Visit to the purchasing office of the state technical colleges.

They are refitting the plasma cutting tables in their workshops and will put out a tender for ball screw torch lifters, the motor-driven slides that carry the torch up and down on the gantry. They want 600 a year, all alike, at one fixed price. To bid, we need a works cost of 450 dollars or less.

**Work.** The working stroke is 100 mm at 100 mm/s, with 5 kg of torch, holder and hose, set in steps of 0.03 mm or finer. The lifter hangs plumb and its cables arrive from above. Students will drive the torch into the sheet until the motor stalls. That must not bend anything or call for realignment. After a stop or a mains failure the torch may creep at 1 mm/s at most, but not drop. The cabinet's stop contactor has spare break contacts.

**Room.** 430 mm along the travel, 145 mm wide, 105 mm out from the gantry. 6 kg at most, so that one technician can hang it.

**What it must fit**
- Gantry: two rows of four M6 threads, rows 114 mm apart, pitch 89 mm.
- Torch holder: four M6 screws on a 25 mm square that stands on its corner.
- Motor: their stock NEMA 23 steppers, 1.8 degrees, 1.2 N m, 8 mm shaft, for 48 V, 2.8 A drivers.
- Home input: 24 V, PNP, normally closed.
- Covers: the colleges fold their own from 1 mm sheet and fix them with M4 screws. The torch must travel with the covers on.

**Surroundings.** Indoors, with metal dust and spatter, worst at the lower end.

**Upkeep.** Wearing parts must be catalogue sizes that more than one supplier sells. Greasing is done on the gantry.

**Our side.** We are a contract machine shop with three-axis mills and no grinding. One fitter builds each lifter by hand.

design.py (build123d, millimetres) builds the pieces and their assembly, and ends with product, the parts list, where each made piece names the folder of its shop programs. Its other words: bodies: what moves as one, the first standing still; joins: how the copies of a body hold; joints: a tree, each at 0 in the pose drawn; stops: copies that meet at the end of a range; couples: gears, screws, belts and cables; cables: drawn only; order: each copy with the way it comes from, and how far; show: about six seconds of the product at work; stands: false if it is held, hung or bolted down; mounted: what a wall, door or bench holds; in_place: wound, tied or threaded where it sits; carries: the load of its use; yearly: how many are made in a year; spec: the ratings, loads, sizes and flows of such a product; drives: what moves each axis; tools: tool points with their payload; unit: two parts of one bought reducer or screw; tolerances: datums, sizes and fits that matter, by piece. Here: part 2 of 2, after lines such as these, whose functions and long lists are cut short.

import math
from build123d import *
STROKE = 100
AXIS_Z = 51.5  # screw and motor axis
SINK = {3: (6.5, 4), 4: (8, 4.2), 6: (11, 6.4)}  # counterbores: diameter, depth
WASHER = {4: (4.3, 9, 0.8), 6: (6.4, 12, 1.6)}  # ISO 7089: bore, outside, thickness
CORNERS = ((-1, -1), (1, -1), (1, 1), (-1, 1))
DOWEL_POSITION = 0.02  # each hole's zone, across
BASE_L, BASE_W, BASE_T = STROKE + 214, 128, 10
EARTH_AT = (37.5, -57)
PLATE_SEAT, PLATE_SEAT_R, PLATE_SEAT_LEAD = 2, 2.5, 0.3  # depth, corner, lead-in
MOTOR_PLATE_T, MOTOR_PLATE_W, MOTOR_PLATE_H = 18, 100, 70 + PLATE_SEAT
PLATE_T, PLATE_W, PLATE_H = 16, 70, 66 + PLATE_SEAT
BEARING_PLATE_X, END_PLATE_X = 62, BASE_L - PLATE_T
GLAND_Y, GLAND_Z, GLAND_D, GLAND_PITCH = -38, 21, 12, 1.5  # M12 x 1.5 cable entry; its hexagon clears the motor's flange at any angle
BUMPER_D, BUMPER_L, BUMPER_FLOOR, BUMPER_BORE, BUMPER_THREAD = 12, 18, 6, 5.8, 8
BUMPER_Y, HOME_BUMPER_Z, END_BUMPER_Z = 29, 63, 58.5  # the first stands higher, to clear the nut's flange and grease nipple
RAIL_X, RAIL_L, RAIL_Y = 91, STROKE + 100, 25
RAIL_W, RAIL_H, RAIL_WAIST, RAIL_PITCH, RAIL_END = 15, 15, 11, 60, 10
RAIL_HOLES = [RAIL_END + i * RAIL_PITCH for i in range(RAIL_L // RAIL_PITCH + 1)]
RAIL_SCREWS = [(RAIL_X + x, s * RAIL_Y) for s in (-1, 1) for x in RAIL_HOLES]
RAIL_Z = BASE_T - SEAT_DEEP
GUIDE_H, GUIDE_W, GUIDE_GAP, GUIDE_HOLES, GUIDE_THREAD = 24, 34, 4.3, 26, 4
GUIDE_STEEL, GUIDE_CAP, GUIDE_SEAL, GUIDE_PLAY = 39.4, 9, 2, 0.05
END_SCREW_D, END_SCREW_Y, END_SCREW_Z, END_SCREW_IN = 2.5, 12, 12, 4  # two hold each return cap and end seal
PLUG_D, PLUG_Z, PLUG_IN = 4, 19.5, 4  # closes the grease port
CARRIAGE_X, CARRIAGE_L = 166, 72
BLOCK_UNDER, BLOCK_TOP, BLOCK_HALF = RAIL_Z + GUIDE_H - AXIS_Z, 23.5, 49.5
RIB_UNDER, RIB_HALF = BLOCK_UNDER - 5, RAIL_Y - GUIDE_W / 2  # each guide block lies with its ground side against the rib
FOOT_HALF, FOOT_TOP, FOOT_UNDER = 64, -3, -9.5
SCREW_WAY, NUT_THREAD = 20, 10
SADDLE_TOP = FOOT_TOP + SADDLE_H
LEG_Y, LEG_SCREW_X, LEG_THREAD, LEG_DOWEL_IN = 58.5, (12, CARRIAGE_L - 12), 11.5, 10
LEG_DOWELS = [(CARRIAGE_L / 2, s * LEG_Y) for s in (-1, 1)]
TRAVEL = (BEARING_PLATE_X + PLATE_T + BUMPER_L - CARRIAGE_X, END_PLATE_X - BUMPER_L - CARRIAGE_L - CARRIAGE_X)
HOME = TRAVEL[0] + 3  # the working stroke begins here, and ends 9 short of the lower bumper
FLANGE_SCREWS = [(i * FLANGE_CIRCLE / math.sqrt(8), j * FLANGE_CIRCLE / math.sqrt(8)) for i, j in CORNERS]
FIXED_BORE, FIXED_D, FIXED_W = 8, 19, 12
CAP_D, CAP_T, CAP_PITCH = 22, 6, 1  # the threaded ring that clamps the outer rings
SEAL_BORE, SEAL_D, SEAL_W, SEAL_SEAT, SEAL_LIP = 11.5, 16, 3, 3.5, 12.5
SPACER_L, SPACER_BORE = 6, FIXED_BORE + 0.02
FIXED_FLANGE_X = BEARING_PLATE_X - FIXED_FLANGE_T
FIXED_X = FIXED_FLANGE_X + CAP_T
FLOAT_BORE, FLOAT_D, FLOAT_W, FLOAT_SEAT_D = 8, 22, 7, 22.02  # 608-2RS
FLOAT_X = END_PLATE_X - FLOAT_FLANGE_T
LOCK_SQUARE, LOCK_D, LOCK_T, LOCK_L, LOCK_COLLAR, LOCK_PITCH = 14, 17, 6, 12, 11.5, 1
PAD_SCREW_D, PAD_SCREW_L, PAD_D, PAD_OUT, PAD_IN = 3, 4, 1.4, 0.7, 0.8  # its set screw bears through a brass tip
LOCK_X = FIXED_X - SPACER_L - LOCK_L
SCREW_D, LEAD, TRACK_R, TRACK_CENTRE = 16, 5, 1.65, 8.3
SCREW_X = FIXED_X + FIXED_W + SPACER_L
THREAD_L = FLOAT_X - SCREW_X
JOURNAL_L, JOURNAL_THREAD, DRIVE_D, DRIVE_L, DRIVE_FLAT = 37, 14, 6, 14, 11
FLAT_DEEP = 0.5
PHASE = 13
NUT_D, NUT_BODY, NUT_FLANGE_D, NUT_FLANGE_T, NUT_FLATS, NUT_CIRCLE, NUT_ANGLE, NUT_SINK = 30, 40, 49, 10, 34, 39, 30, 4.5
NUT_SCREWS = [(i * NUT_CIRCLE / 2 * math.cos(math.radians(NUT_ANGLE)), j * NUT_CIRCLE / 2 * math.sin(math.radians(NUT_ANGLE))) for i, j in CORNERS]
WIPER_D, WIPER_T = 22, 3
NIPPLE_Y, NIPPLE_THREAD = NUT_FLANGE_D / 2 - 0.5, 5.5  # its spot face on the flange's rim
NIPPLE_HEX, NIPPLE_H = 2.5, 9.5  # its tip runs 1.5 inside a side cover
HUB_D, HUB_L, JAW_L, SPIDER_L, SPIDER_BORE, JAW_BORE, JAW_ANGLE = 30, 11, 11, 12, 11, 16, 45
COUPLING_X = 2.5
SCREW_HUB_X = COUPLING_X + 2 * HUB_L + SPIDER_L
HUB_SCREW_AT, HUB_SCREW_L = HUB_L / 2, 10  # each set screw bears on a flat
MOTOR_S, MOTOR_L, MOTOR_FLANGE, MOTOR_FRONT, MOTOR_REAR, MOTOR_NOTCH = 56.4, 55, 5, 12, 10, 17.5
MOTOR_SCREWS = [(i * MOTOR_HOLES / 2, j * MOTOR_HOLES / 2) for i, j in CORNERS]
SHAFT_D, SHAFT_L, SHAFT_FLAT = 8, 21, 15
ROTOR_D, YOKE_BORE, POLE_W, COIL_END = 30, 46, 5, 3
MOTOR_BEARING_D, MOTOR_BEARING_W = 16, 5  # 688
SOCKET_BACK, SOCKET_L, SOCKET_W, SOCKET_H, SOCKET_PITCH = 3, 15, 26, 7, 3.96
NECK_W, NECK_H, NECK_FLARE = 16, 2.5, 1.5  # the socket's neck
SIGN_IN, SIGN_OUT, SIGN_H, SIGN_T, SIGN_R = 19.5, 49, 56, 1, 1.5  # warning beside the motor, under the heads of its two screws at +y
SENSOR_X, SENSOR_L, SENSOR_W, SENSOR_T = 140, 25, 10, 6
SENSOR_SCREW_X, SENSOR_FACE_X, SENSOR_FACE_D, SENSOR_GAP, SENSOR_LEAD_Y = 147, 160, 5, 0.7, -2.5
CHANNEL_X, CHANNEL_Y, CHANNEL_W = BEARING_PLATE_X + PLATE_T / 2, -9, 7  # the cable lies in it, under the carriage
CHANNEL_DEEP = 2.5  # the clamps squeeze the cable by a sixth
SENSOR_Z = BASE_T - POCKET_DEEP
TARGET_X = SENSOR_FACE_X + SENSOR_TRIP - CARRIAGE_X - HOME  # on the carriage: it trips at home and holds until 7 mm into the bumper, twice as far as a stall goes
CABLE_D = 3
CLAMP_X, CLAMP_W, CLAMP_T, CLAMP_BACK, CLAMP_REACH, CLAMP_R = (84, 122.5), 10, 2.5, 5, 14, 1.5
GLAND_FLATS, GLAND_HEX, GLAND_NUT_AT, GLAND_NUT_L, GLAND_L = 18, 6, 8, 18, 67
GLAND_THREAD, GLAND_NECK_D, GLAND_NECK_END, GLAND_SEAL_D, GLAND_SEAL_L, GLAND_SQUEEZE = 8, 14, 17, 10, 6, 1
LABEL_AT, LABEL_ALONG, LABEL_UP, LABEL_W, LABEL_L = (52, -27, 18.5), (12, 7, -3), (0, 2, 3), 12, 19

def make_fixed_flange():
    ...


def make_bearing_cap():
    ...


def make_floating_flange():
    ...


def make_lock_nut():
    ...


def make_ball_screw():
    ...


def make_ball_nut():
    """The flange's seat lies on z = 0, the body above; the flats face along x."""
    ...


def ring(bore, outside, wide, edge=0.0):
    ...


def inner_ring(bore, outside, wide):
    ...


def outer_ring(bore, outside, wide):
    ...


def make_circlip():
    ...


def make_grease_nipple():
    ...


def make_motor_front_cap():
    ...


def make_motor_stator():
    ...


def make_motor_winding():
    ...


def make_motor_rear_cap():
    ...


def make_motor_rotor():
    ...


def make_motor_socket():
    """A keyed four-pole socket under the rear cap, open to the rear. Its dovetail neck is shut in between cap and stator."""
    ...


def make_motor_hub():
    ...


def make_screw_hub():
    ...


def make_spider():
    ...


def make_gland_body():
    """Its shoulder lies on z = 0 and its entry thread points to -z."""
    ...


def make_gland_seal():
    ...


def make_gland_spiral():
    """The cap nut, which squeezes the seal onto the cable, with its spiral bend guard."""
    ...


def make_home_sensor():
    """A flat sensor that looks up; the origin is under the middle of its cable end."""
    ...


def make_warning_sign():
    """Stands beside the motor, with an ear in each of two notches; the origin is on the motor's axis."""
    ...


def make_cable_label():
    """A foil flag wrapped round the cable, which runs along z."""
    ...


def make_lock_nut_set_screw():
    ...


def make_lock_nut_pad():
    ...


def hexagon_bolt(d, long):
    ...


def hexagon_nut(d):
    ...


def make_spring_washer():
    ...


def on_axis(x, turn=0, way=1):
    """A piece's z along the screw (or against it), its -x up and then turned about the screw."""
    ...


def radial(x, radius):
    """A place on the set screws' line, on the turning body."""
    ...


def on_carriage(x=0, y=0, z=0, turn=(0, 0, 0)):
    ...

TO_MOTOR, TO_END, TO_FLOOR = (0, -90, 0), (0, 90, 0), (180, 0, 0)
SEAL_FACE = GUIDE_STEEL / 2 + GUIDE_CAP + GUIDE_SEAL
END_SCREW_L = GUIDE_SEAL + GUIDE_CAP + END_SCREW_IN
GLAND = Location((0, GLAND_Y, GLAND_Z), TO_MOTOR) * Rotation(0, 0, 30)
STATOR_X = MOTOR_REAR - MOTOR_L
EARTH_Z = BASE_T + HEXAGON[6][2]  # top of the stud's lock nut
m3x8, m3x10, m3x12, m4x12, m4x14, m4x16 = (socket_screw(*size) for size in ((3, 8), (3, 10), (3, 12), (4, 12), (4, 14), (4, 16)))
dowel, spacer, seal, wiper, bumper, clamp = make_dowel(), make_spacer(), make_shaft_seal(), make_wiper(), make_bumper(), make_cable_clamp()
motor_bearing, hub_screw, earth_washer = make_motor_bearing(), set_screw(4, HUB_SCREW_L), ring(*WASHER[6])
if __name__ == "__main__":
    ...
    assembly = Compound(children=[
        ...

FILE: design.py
        on_carriage(TARGET_X, 0, RIB_UNDER, TO_FLOOR) * hexagon_nut(6),  # Target nut-1
        on_axis(SCREW_X, PHASE) * make_ball_screw(),  # Ball screw-1
        on_axis(CARRIAGE_X) * make_ball_nut(),  # Ball nut-1
        *[on_axis(CARRIAGE_X + x) * wiper for x in (-NUT_FLANGE_T, NUT_BODY - WIPER_T)],  # Ball nut wiper
        on_carriage(-NUT_FLANGE_T / 2, NIPPLE_Y, 0, (-90, 0, 0)) * make_grease_nipple(),  # Grease nipple-1
        *[on_carriage(NUT_SINK - NUT_FLANGE_T, y, z, TO_MOTOR) * m4x14 for y, z in NUT_SCREWS],  # Nut screw
        on_axis(FIXED_X) * inner_ring(FIXED_BORE, FIXED_D, FIXED_W),  # Fixed bearing inner ring-1
        on_axis(FIXED_X) * outer_ring(FIXED_BORE, FIXED_D, FIXED_W),  # Fixed bearing outer ring-1
        *[on_axis(x) * spacer for x in (FIXED_X - SPACER_L, SCREW_X - SPACER_L)],  # Spacer
        on_axis(FIXED_X - SEAL_SEAT) * seal,  # Shaft seal-1
        on_axis(FIXED_X + FIXED_W + SEAL_SEAT, way=-1) * seal,  # Shaft seal-2
        on_axis(FIXED_FLANGE_X) * make_fixed_flange(),  # Fixed flange-1
        on_axis(FIXED_FLANGE_X) * make_bearing_cap(),  # Bearing cap-1
        *[Location((FIXED_FLANGE_X + SINK[3][1], y, AXIS_Z + z), TO_MOTOR) * m3x12 for y, z in FLANGE_SCREWS],  # Cap screw
        on_axis(LOCK_X, PHASE) * make_lock_nut(),  # Lock nut-1
        radial(LOCK_X + LOCK_T / 2, FIXED_BORE / 2) * make_lock_nut_set_screw(),  # Lock nut set screw-1
        radial(LOCK_X + LOCK_T / 2, FIXED_BORE / 2) * make_lock_nut_pad(),  # Lock nut pad-1
        on_axis(FLOAT_X) * inner_ring(FLOAT_BORE, FLOAT_D, FLOAT_W),  # Floating bearing inner ring-1
        on_axis(FLOAT_X) * outer_ring(FLOAT_BORE, FLOAT_D, FLOAT_W),  # Floating bearing outer ring-1
        on_axis(FLOAT_X + FLOAT_W) * make_circlip(),  # Circlip-1
        on_axis(FLOAT_X) * make_floating_flange(),  # Floating flange-1
        *[Location((FLOAT_X + SINK[3][1], y, AXIS_Z + z), TO_MOTOR) * m3x10 for y, z in FLANGE_SCREWS],  # Flange screw
        Location((BEARING_PLATE_X + PLATE_T, BUMPER_Y, HOME_BUMPER_Z), TO_END) * bumper,  # Bumper-1
        Location((END_PLATE_X, BUMPER_Y, END_BUMPER_Z), TO_MOTOR) * bumper,  # Bumper-2
        Location((BEARING_PLATE_X + PLATE_T + BUMPER_FLOOR, BUMPER_Y, HOME_BUMPER_Z), TO_END) * m3x12,  # Bumper screw-1
        Location((END_PLATE_X - BUMPER_FLOOR, BUMPER_Y, END_BUMPER_Z), TO_MOTOR) * m3x12,  # Bumper screw-2
        on_axis(COUPLING_X, PHASE) * make_motor_hub(),  # Motor hub-1
        on_axis(COUPLING_X + HUB_L, PHASE) * make_spider(),  # Spider-1
        on_axis(SCREW_HUB_X, PHASE, way=-1) * make_screw_hub(),  # Screw hub-1
        radial(COUPLING_X + HUB_SCREW_AT, SHAFT_D / 2 - FLAT_DEEP + HUB_SCREW_L) * hub_screw,  # Hub set screw-1
        radial(SCREW_HUB_X - HUB_SCREW_AT, DRIVE_D / 2 - FLAT_DEEP + HUB_SCREW_L) * hub_screw,  # Hub set screw-2
        on_axis(0) * make_motor_front_cap(),  # Motor front cap-1
        on_axis(STATOR_X) * make_motor_stator(),  # Motor stator-1
        on_axis(STATOR_X) * make_motor_winding(),  # Motor winding-1
        on_axis(STATOR_X) * make_motor_rear_cap(),  # Motor rear cap-1
        on_axis(0, PHASE) * make_motor_rotor(),  # Motor rotor-1
        *[on_axis(x) * motor_bearing for x in (COIL_END + 1 - MOTOR_FRONT, STATOR_X - COIL_END - 1 - MOTOR_BEARING_W)],  # Motor bearing
        Location((SOCKET_BACK - MOTOR_L, 0, AXIS_Z - MOTOR_S / 2)) * make_motor_socket(),  # Motor socket-1
        Location((-MOTOR_FLANGE - SIGN_T, 0, AXIS_Z)) * make_warning_sign(),  # Warning sign-1
        *[Location((-MOTOR_FLANGE - SIGN_T * (y > 0), y, AXIS_Z + z), TO_MOTOR) * m4x14 for y, z in MOTOR_SCREWS],  # Motor screw
        GLAND * make_gland_body(),  # Gland body-1
        GLAND * Location((0, 0, GLAND_NECK_END)) * make_gland_seal(),  # Gland seal-1
        GLAND * make_gland_spiral(),  # Gland spiral-1
        Location((SENSOR_X, 0, SENSOR_Z)) * make_home_sensor(),  # Home sensor-1
        Location((SENSOR_SCREW_X, 0, SENSOR_Z + SENSOR_T)) * ring(*WASHER[4]),  # Sensor washer-1
        Location((SENSOR_SCREW_X, 0, SENSOR_Z + SENSOR_T + WASHER[4][2])) * m4x12,  # Sensor screw-1
        *[Location((x, 0, BASE_T)) * clamp for x in CLAMP_X],  # Cable clamp
        *[Location((x, 0, BASE_T + CLAMP_T)) * m3x8 for x in CLAMP_X],  # Clamp screw
        Plane(LABEL_AT, x_dir=LABEL_UP, z_dir=LABEL_ALONG).location * make_cable_label(),  # Cable label-1
        Location((*EARTH_AT, BASE_T)) * hexagon_nut(6),  # Earth nut-1
        *[Location((*EARTH_AT, EARTH_Z + i * WASHER[6][2])) * earth_washer for i in (0, 1)],  # Earth washer
        Location((*EARTH_AT, EARTH_Z + 2 * WASHER[6][2])) * make_spring_washer(),  # Earth spring washer-1
        Location((*EARTH_AT, EARTH_Z + 3 * WASHER[6][2])) * hexagon_bolt(6, 18),  # Earth bolt-1
    ])


def copies(name, *numbers):
    """Copies 1 to n of a piece, or those from the first number to the second."""
    first, last = numbers if len(numbers) == 2 else (1, *numbers)
    return [f"{name}-{i}" for i in range(first, last + 1)]


def thread(male, d, pitch, start, end):
    return {"male": male, "d": d, "pitch": pitch, "from": list(start), "to": list(end)}


def bought(name, material, finish, grams, *threads):
    return {"bought": name, "material": material, "finish": finish, "grams": grams, **({"threads": list(threads)} if threads else {})}


def put(names, way, travel):
    return {"put": [names] if isinstance(names, str) else names, "from": way, "travel": travel}


def run_to(lift, moving, step):
    """A step of the order for which the carriage is run along its rails."""
    return {**step, "aside": {name: [lift, 0, 0] for name in moving}}


def dowel_holes(z):
    return [{"at": [x, y, z], "size": "H7", "position": DOWEL_POSITION} for x, y in LEG_DOWELS]


BALL_SCREW = f"ball screw and nut 16 x 5, SFI 1605, C7, thread {THREAD_L} long, ends machined for FK8 and FF10, 13.5 kN"
GUIDE = f"profile rail and carriage 15, low, HGL15CA, accuracy H, {RAIL_L} long, 11.4 kN"
MOTOR = "NEMA stepper motor 23, 56 x 55, D shaft 8, 1.2 N m, 2.8 A a phase, with 4-pole socket"
FIXED_SUPPORT = "flanged support unit FK8, fixed side, with preloaded angular contact ball bearings, sealed and greased, 2.1 kN axial"
FLOAT_BEARING = "deep groove ball bearing 608-2RS, 8 x 22 x 7, sealed on both sides and greased for life"
CABLE_GLAND = "cable gland M12 x 1.5 with spiral bend guard, reducing seal for cable 2 to 5 mm, nylon"
PAD_SCREW = "set screw with brass tip M3 x 4, socket 1.5"
BLACK, STAINLESS = "#17171b anodised aluminium", "stainless steel"
ABOVE, BELOW, MOTOR_END, FAR_END = [0, 0, 1], [0, 0, -1], [-1, 0, 0], [1, 0, 0]
SET_SCREW_WAY = [0, -math.sin(math.radians(PHASE)), math.cos(math.radians(PHASE))]
GUIDE_PARTS = [*copies("Guide block", 2), *copies("Guide return cap", 4), *copies("Guide end seal", 4), *copies("Guide grease plug", 4), *copies("Guide seal screw", 8)]
MOTOR_CASE = ["Motor front cap-1", "Motor stator-1", "Motor winding-1", "Motor rear cap-1", "Motor socket-1", *copies("Motor bearing", 2)]
NUT_PARTS = ["Ball nut-1", *copies("Ball nut wiper", 2)]
SUPPORT_PARTS = ["Fixed flange-1", "Bearing cap-1", "Fixed bearing inner ring-1", "Fixed bearing outer ring-1", *copies("Shaft seal", 2)]
CARRIAGE = ["Inner block-1", "Saddle-1", *GUIDE_PARTS, "Home target-1", "Target nut-1", *copies("Guide screw", 8), *copies("Saddle screw", 4), *copies("Saddle dowel", 2)]
ON_NUT = [*NUT_PARTS, "Grease nipple-1", *copies("Nut screw", 4)]
DRIVER_ROOM = 6  # from a rail screw to the carriage, while that screw is tightened
BESIDE_RAIL_SCREW = [RAIL_X + x - CARRIAGE_X + (DRIVER_ROOM if x < RAIL_L / 2 else -DRIVER_ROOM - CARRIAGE_L) for x in RAIL_HOLES]
RUNNING_TORQUE, PEAK_TORQUE, EFFICIENCY = 0.5, 1.0, 0.9  # N m at the motor
THRUST = 2 * math.pi * EFFICIENCY * 1000 / LEAD  # N for each N m
PAYLOAD = 5  # kg of torch, holder and hose
CHANNEL_Z = BASE_T - CHANNEL_DEEP + CABLE_D / 2

product = {
    "name": "Ball screw torch lifter, 100 mm stroke",
    "yearly": 600,
    "pieces": {
        "Base": {"folder": "base", "material": "aluminium 6061-T6", "finish": BLACK, "threads": [thread(False, 6, 1, (*EARTH_AT, BASE_T), (*EARTH_AT, 0))]},
        "Motor plate": {"folder": "motor_plate", "material": "aluminium 6061-T6", "finish": BLACK},
        "Bearing plate": {"folder": "bearing_plate", "material": "aluminium 6061-T6", "finish": BLACK},
        "End plate": {"folder": "end_plate", "material": "aluminium 6061-T6", "finish": BLACK},
        "Inner block": {"folder": "inner_block", "material": "aluminium 6063-T6", "finish": BLACK, "threads": [thread(False, 6, 1, (TARGET_X, 0, RIB_UNDER), (TARGET_X, 0, -SCREW_WAY / 2))]},
        "Saddle": {"folder": "saddle", "material": "aluminium 6063-T6", "finish": "#e39a2b anodised aluminium"},
        "Cable clamp": {"folder": "cable_clamp", "material": "steel DC01", "finish": "blackened steel"},
        "Ball screw": bought(BALL_SCREW, "bearing steel", "bright steel", 315, thread(True, FIXED_BORE, LOCK_PITCH, (0, 0, -JOURNAL_L), (0, 0, JOURNAL_THREAD - JOURNAL_L))),
        "Ball nut": bought(BALL_SCREW, "bearing steel", "#6b6564 steel", 235, thread(False, 6, 1, (0, NIPPLE_Y, -NUT_FLANGE_T / 2), (0, NIPPLE_Y - NIPPLE_THREAD - 1.5, -NUT_FLANGE_T / 2))),
        "Ball nut wiper": bought(BALL_SCREW, "acetal", "#dcc9a0 plastic", 0.7),
        "Grease nipple": bought("grease nipple M6, DIN 71412 A, straight, brass", "brass", "brass", 3.3, thread(True, 6, 1, (0, 0, -NIPPLE_THREAD), (0, 0, 0))),
        "Rail": bought(GUIDE, "bearing steel", "ground steel", 290),
        "Rail cap": bought("rail hole cap C4, 7.5 x 1.1", "acetal", "#0a9a62 plastic", 0.07),
        "Guide block": bought(GUIDE, "bearing steel", "ground steel", 125,
                              *[thread(False, 4, 0.7, (i * GUIDE_HOLES / 2, j * GUIDE_HOLES / 2, GUIDE_H), (i * GUIDE_HOLES / 2, j * GUIDE_HOLES / 2, GUIDE_H - GUIDE_THREAD)) for i, j in CORNERS],
                              *[thread(False, END_SCREW_D, 0.45, (i * GUIDE_STEEL / 2, j * END_SCREW_Y, END_SCREW_Z), (i * (GUIDE_STEEL / 2 - END_SCREW_IN - 1), j * END_SCREW_Y, END_SCREW_Z)) for i, j in CORNERS]),
        "Guide return cap": bought(GUIDE, "acetal", "#0a8a5a plastic", 6, thread(False, PLUG_D, 0.7, (SEAL_FACE - GUIDE_SEAL, 0, PLUG_Z), (SEAL_FACE - GUIDE_SEAL - PLUG_IN - 1, 0, PLUG_Z))),
        "Guide end seal": bought(GUIDE, "rubber NBR", "#c01820 plastic", 1.2),
        "Guide grease plug": bought(GUIDE, "steel", "zinc steel", 1, thread(True, PLUG_D, 0.7, (0, 0, 0), (0, 0, -GUIDE_SEAL - PLUG_IN))),
        "Guide seal screw": bought(GUIDE, "steel", "blackened steel", 0.7, thread(True, END_SCREW_D, 0.45, (0, 0, 0), (0, 0, -END_SCREW_L))),
        "Fixed flange": bought(FIXED_SUPPORT, "steel", "blackened steel", 92, thread(False, CAP_D, CAP_PITCH, (0, 0, 0), (0, 0, CAP_T + 1))),
        "Bearing cap": bought(FIXED_SUPPORT, "steel", "blackened steel", 10, thread(True, CAP_D, CAP_PITCH, (0, 0, 0), (0, 0, CAP_T))),
        "Fixed bearing inner ring": bought(FIXED_SUPPORT, "bearing steel", "ground steel", 5),
        "Fixed bearing outer ring": bought(FIXED_SUPPORT, "bearing steel", "ground steel", 10),
        "Shaft seal": bought(FIXED_SUPPORT, "rubber NBR", "black rubber", 0.3),
        "Spacer": bought("ground collar, supplied with the FK8", "hardened steel", "ground steel", 2.5),
        "Lock nut": bought("square lock nut M8 x 1, supplied with the FK8", "steel", "blackened steel", 8.5,
                           thread(False, FIXED_BORE, LOCK_PITCH, (0, 0, 0), (0, 0, LOCK_L)),
                           thread(False, PAD_SCREW_D, 0.5, (-LOCK_D / 2, 0, LOCK_T / 2), (-FIXED_BORE / 2, 0, LOCK_T / 2))),
        "Floating flange": bought("flanged support unit FF10, floating side, housing", "steel", "#9a9ca2 nickel-plated steel", 48),
        "Floating bearing inner ring": bought(FLOAT_BEARING, "bearing steel", "ground steel", 4),
        "Floating bearing outer ring": bought(FLOAT_BEARING, "bearing steel", "ground steel", 8),
        "Circlip": bought("shaft circlip DIN 471 8 x 0.8, groove 7.6 x 0.9", "spring steel", "blackened spring steel", 0.24),
        "Motor front cap": bought(MOTOR, "die-cast aluminium", "aluminium", 68),
        "Motor stator": bought(MOTOR, "laminated steel", "#1c1c1e paint", 330),
        "Motor winding": bought(MOTOR, "copper wire", "copper", 95),
        "Motor rear cap": bought(MOTOR, "die-cast aluminium", "aluminium", 50),
        "Motor rotor": bought(MOTOR, "steel", "ground steel", 165),
        "Motor bearing": bought(MOTOR, "bearing steel", "ground steel", 4),
        "Motor socket": bought(MOTOR, "pa6", "#34343a plastic", 3),
        "Warning sign": bought("warning sign, aluminium 1 mm, yellow, printed: Lower carriage onto bottom bumper before unplugging motor", "aluminium", "#f2c411 paint", 3.4),
        "Motor hub": bought("jaw coupling hub 30, bore 8 H7, 4 N m", "aluminium", "aluminium", 23, thread(False, 4, 0.7, (-HUB_D / 2, 0, HUB_SCREW_AT), (-SHAFT_D / 2, 0, HUB_SCREW_AT))),
        "Screw hub": bought("jaw coupling hub 30, bore 6 H7, 4 N m", "aluminium", "aluminium", 24, thread(False, 4, 0.7, (-HUB_D / 2, 0, HUB_SCREW_AT), (-DRIVE_D / 2, 0, HUB_SCREW_AT))),
        "Spider": bought("jaw coupling spider 30, 98 Shore A", "TPU", "#c8281e plastic", 5),
        "Bumper": bought("polyurethane bumper 12 x 18, 98 Shore A, counterbored for M3", "TPU", "#d2bf5a plastic", 2),
        "Gland body": bought(CABLE_GLAND, "pa6", "black plastic", 3.5, thread(True, GLAND_D, GLAND_PITCH, (0, 0, 0), (0, 0, -GLAND_THREAD)),
                             thread(True, GLAND_NECK_D, GLAND_PITCH, (0, 0, GLAND_HEX), (0, 0, GLAND_NECK_END))),
        "Gland seal": bought(CABLE_GLAND, "rubber", "black rubber", 0.4),
        "Gland spiral": bought(CABLE_GLAND, "pa6", "black plastic", 6, thread(False, GLAND_NECK_D, GLAND_PITCH, (0, 0, GLAND_NUT_AT), (0, 0, GLAND_NECK_END + 1))),
        "Home sensor": bought("flat inductive proximity sensor 25 x 10 x 6, shielded, 24 V 15 mA, PNP normally closed, range 1.5 mm, with cable", "PBT", "black plastic", 9),
        "Cable label": bought("foil flag label for 3 mm cable", "PET", "#c9c9c2 plastic", 0.1),
        "Saddle dowel": bought("hardened dowel pin 4 m6 x 16, steel, ISO 8734", "hardened steel, 60 HRC", "ground steel", 1.6),
        "Plate screw": {"bought": "ISO7380 M6x25"},  # class 10.9, 9 N m
        "Rail screw": {"bought": "ISO4762 M4x16"},
        "Guide screw": {"bought": "ISO7380 M4x8"},
        "Saddle screw": {"bought": "ISO4762 M4x12"},
        "Nut screw": {"bought": "ISO4762 M4x14", "finish": STAINLESS},
        "Cap screw": {"bought": "ISO4762 M3x12", "finish": STAINLESS},
        "Flange screw": {"bought": "ISO4762 M3x10", "finish": STAINLESS},
        "Bumper screw": {"bought": "ISO4762 M3x12", "finish": STAINLESS},
        "Motor screw": {"bought": "ISO4762 M4x14", "finish": STAINLESS},
        "Sensor screw": {"bought": "ISO4762 M4x12", "finish": STAINLESS},
        "Sensor washer": {"bought": "ISO7089 M4", "finish": STAINLESS},
        "Clamp screw": {"bought": "ISO4762 M3x8", "finish": STAINLESS},
        "Hub set screw": {"bought": "ISO4026 M4x10", "finish": "blackened steel"},
        "Lock nut set screw": bought(PAD_SCREW, "steel, 45H", "black steel", 0.12, thread(True, PAD_SCREW_D, 0.5, (0, 0, PAD_OUT), (0, 0, PAD_SCREW_L))),
        "Lock nut pad": bought(PAD_SCREW, "brass", "brass", 0.02),
        "Home target": {"bought": "ISO4017 M6x20"},
        "Target nut": {"bought": "ISO4032 M6"},
        "Earth bolt": {"bought": "ISO4017 M6x18", "material": "brass", "finish": "brass"},
        "Earth nut": {"bought": "ISO4032 M6", "material": "brass", "finish": "brass"},
        "Earth washer": {"bought": "ISO7089 M6", "material": "brass", "finish": "brass"},
        "Earth spring washer": bought("spring lock washer M6, DIN 127 B, 6.1 x 11.8 x 1.6", "phosphor bronze", "bronze", 0.9),
    },
    "bodies": {
        "frame": ["Base-1"],
        "carriage": [*CARRIAGE, *ON_NUT],
        "screw": ["Ball screw-1", "Motor rotor-1", "Motor hub-1", "Spider-1", "Screw hub-1", *copies("Hub set screw", 2), "Lock nut-1", "Lock nut set screw-1", "Lock nut pad-1",
                  *copies("Spacer", 2), "Fixed bearing inner ring-1", "Floating bearing inner ring-1", "Circlip-1"],
    },
    "joins": [
        *[[dowel, "Inner block-1", "press"] for dowel in copies("Saddle dowel", 2)],
        *[[cap, f"Rail-{1 + i // len(RAIL_HOLES)}", "press"] for i, cap in enumerate(copies("Rail cap", len(RAIL_SCREWS)))],
        ["Circlip-1", "Ball screw-1", "snap"],
    ],
    "tolerances": {
        "Inner block": {"datums": [[CARRIAGE_L / 2, -RAIL_Y, BLOCK_UNDER], [CARRIAGE_L / 2, -RIB_HALF, (BLOCK_UNDER + RIB_UNDER) / 2], [*LEG_DOWELS[0], (FOOT_UNDER + FOOT_TOP) / 2]],
                        "features": dowel_holes((FOOT_UNDER + FOOT_TOP) / 2)},
        "Saddle": {"features": dowel_holes(FOOT_TOP + LEG_DOWEL_IN / 2)},
    },
    "joints": [
        {"name": "lift", "type": "slide", "on": "frame", "moves": "carriage", "at": [CARRIAGE_X + CARRIAGE_L / 2, -RAIL_Y, RAIL_Z + RAIL_H], "axis": [1, 0, 0], "range": list(TRAVEL)},
        {"name": "screw", "type": "hinge", "on": "frame", "moves": "screw", "at": [FIXED_X + FIXED_W / 2, 0, AXIS_Z], "axis": [1, 0, 0]},
    ],
    "stops": [
        {"joint": "lift", "at": TRAVEL[0], "between": ["Inner block-1", "Bumper-1"]},
        {"joint": "lift", "at": TRAVEL[1], "between": ["Inner block-1", "Bumper-2"]},
    ],
    "couples": [{"follows": "screw", "drive": "lift", "ratio": -360 / LEAD, "between": ["Ball screw-1", "Ball nut-1"], "unit": True}],
    # The rated thrust holds to 50 mm/s and falls to 450 N at full speed, where lifting and speeding up the payload asks 270 N
    # Unpowered, the payload turns the screw with 0.046 N m, about the detent torque; with the phases shorted it can creep at 0.4 mm/s at most.
    "drives": [{"joint": "lift", "by": ["Motor stator-1", "Motor rotor-1"], "rated": round(RUNNING_TORQUE * THRUST), "peak": round(PEAK_TORQUE * THRUST), "speed": 100, "brake": False}],
    "tools": [{"on": "Saddle-1", "at": [CARRIAGE_X + CARRIAGE_L / 2, 0, AXIS_Z + SADDLE_TOP], "payload_kg": PAYLOAD}],
    # The motor's cable belongs to the machine and is not drawn: the lifter's own leads end at the motor's socket.
    # Supply rails, both from the cutting machine's cabinet and fused there:
    #   48 V, 3 A: chopper driver, 2.8 A a phase -> the machine's motor cable -> keyed 4-pole socket (7 A) under the motor -> phases A and B.
    #   24 V, 15 mA: controller -> grey cable, 3 x 0.14 mm2 (+24 V, 0 V, signal) -> gland -> home sensor -> the controller's home input.
    # The machine's stop button drops a contactor (5 A), which cuts the 48 V rail; its break contacts short phases A and B through the motor
    # cable, so the motor brakes the carriage, at a power cut too. There is no holding brake, encoder or fan.
    # The machine's earth lead goes between the washers of the brass stud.
    "cables": [
        {"d": CABLE_D, "finish": "#77777f plastic", "through": [
            ["frame", [-189, -29, CABLE_D / 2], [1, -0.25, 0]],
            ["frame", [-140, -39, CABLE_D / 2], [1, -0.05, 0]],
            ["frame", [-105, -38, 9], [1, 0.05, 0.35]],
            ["frame", [-GLAND_L, GLAND_Y, GLAND_Z], [1, 0, 0]],
            ["frame", [MOTOR_PLATE_T, GLAND_Y, GLAND_Z], [1, 0, 0]],
            ["frame", list(LABEL_AT), list(LABEL_ALONG)],
            ["frame", [BEARING_PLATE_X + 2, -17.5, 14], [1, 0.8, -0.45]],
            ["frame", [CLAMP_X[0] - CLAMP_W / 2, CHANNEL_Y - 1, CHANNEL_Z], [1, 0, 0]],
            ["frame", [CLAMP_X[1], CHANNEL_Y - 1, CHANNEL_Z], [1, 0, 0]],
            ["frame", [SENSOR_X, SENSOR_LEAD_Y, SENSOR_Z + SENSOR_T / 2], [1, 0.2, 0]]]},
        *[{"d": 1.2, "finish": colour + " plastic", "through": [  # A+, A-, B+, B-: from the winding's end to the socket
            ["frame", [STATOR_X - COIL_END / 2, y, AXIS_Z - math.sqrt((YOKE_BORE / 2 - 0.5) ** 2 - y**2)], BELOW],
            ["frame", [STATOR_X - COIL_END / 2, y, AXIS_Z - MOTOR_S / 2 + NECK_H], BELOW]]}
          for colour, y in zip(("black", "green", "red", "blue"), (SOCKET_PITCH * (i - 1.5) for i in range(4)))],
    ],
    # Every screw is tightened at its step.
    "order": [
        {"put": ["Base-1"]},
        put("Rail-1", ABOVE, 30),  # the master, against its reference edge
        put(copies("Rail screw", 4), ABOVE, 30),
        put(copies("Rail cap", 4), ABOVE, 15),
        put("Home sensor-1", ABOVE, 30),
        put("Sensor washer-1", ABOVE, 25),
        put("Sensor screw-1", ABOVE, 30),
        put(copies("Cable clamp", 2), ABOVE, 25),
        put(copies("Clamp screw", 2), ABOVE, 25),
        {"group": "carriage", "steps": [
            {"put": ["Inner block-1"]},
            {"group": "target", "steps": [{"put": ["Home target-1"]}, put("Target nut-1", ABOVE, 20)]},
            put("@target", BELOW, 25),
            put(GUIDE_PARTS, BELOW, 30),  # both blocks against the rib
            put(copies("Guide screw", 8), ABOVE, 55),
            put(copies("Saddle dowel", 2), BELOW, 25),
            put("Saddle-1", ABOVE, 40),
            put(copies("Saddle screw", 4), BELOW, 25)]},
        put("Rail-2", ABOVE, 30),  # it lies free in its seat, without screws, while the carriage goes on
        put("@carriage", FAR_END, 160),
        # The carriage, guided by the master rail, sets the second rail: it is run up to each hole in turn, and that screw is driven beside it.
        *[run_to(lift, CARRIAGE, put(screw, ABOVE, 30)) for lift, screw in zip(BESIDE_RAIL_SCREW, copies("Rail screw", 5, 8))],
        run_to(TRAVEL[1], CARRIAGE, put(copies("Rail cap", 5, 6), ABOVE, 15)),
        run_to(HOME, CARRIAGE, put(copies("Rail cap", 7, 8), ABOVE, 15)),
        # The nut goes into its pilot and is screwed tight while no plate stands in the driver's way.
        {"group": "ball screw", "steps": [{"put": ["Ball screw-1", *NUT_PARTS]}, put("Grease nipple-1", [0, 1, 0], 15)]},
        put("@ball screw", MOTOR_END, 220),
        put(copies("Nut screw", 4), MOTOR_END, 30),
        put("Spacer-2", MOTOR_END, 65),
        {"group": "fixed end", "steps": [{"put": ["Bearing plate-1"]}, put("Bumper-1", FAR_END, 15), put("Bumper screw-1", FAR_END, 35)]},
        {"put": ["@fixed end"], "path": [[0, 0, PLATE_SEAT + 1], [-100, 0, 0]]},  # over the screw's end, then down into its seat
        put(["Floating bearing inner ring-1", "Floating bearing outer ring-1"], FAR_END, 30),
        put("Circlip-1", FAR_END, 25),
        {"group": "floating end", "steps": [
            {"put": ["End plate-1"]},
            put("Floating flange-1", MOTOR_END, 15),
            put(copies("Flange screw", 4), MOTOR_END, 25),
            put("Bumper-2", MOTOR_END, 15),
            put("Bumper screw-2", MOTOR_END, 35)]},
        put("@floating end", FAR_END, 45),
        # With the carriage at its lower end the nut centres the end plate in its seat.
        run_to(TRAVEL[1], [*CARRIAGE, *ON_NUT], put(copies("Plate screw", 3, 10), BELOW, 35)),
        put(SUPPORT_PARTS, MOTOR_END, 65),
        put("Spacer-1", MOTOR_END, 45),
        put("Lock nut-1", MOTOR_END, 35),
        put(["Lock nut set screw-1", "Lock nut pad-1"], SET_SCREW_WAY, 25),
        # With the carriage at home the nut centres the fixed support, which is then screwed tight from the open motor end.
        run_to(HOME, [*CARRIAGE, *ON_NUT], put(copies("Cap screw", 4), MOTOR_END, 25)),
        put("Screw hub-1", MOTOR_END, 25),
        put("Hub set screw-2", SET_SCREW_WAY, 25),
        put("Spider-1", MOTOR_END, 25),

        {"group": "motor end", "steps": [
            {"put": ["Motor plate-1"]},
            put(["Gland body-1", "Gland seal-1", "Gland spiral-1"], MOTOR_END, 20),
            {"group": "motor", "steps": [{"put": [*MOTOR_CASE, "Motor rotor-1"]}, put("Motor hub-1", FAR_END, 30), put("Hub set screw-1", SET_SCREW_WAY, 25)]},
            put("@motor", MOTOR_END, 100),
            put("Warning sign-1", MOTOR_END, 70),
            put(copies("Motor screw", 4), MOTOR_END, 70)]},
        put("@motor end", MOTOR_END, 30),  # the coupling centres the plate in its seat
        put(copies("Plate screw", 2), BELOW, 35),
        {"group": "earth stud", "steps": [
            {"put": ["Earth bolt-1"]}, put("Earth spring washer-1", BELOW, 25), put("Earth washer-2", BELOW, 25), put("Earth washer-1", BELOW, 25), put("Earth nut-1", BELOW, 20)]},
        put("@earth stud", ABOVE, 30),
        {"put": ["Cable label-1"], "in_place": "wound"},
    ],
    "show": [
        {"move": {"lift": HOME}, "seconds": 1.2},
        {"move": {"lift": HOME + STROKE}, "seconds": 1.8},
        {"move": {"lift": HOME + STROKE - 12}, "seconds": 0.5},
        {"move": {"lift": HOME + STROKE - 4}, "seconds": 0.5},
        {"move": {"lift": HOME + 20}, "seconds": 1.3},
        {"move": {"lift": 0}, "seconds": 0.9},
    ],
    "carries": [{"on": ["Saddle-1"], "newtons": round(PAYLOAD * 9.81), "way": [1, 0, 0]}],
    "stands": False,
    "mounted": ["Base-1"],
    "spec": {
        "grams": 5000,
        "volts": 48,
        "flows": [{"of": "grease", "in": [CARRIAGE_X - NUT_FLANGE_T / 2, NIPPLE_Y + NIPPLE_H - 1.5, AXIS_Z], "out": [CARRIAGE_X - NUT_FLANGE_T / 2, SCREW_D / 2 + 1.5, AXIS_Z], "bore": 1.5}],
        "mates": [["Motor plate-1", "NEMA 23"], ["Saddle-1", "M6"]],
        "loads": [  # the motor stalls with the torch on the sheet, or with the carriage on the lower bumper
            {"on": "Saddle-1", "newtons": round(PEAK_TORQUE * THRUST), "way": [-1, 0, 0], "at": [CARRIAGE_X + CARRIAGE_L / 2, 0, AXIS_Z + SADDLE_TOP]},
            {"on": "End plate-1", "newtons": round(PEAK_TORQUE * THRUST), "way": [1, 0, 0], "at": [END_PLATE_X, BUMPER_Y, END_BUMPER_Z]}],
    },
}
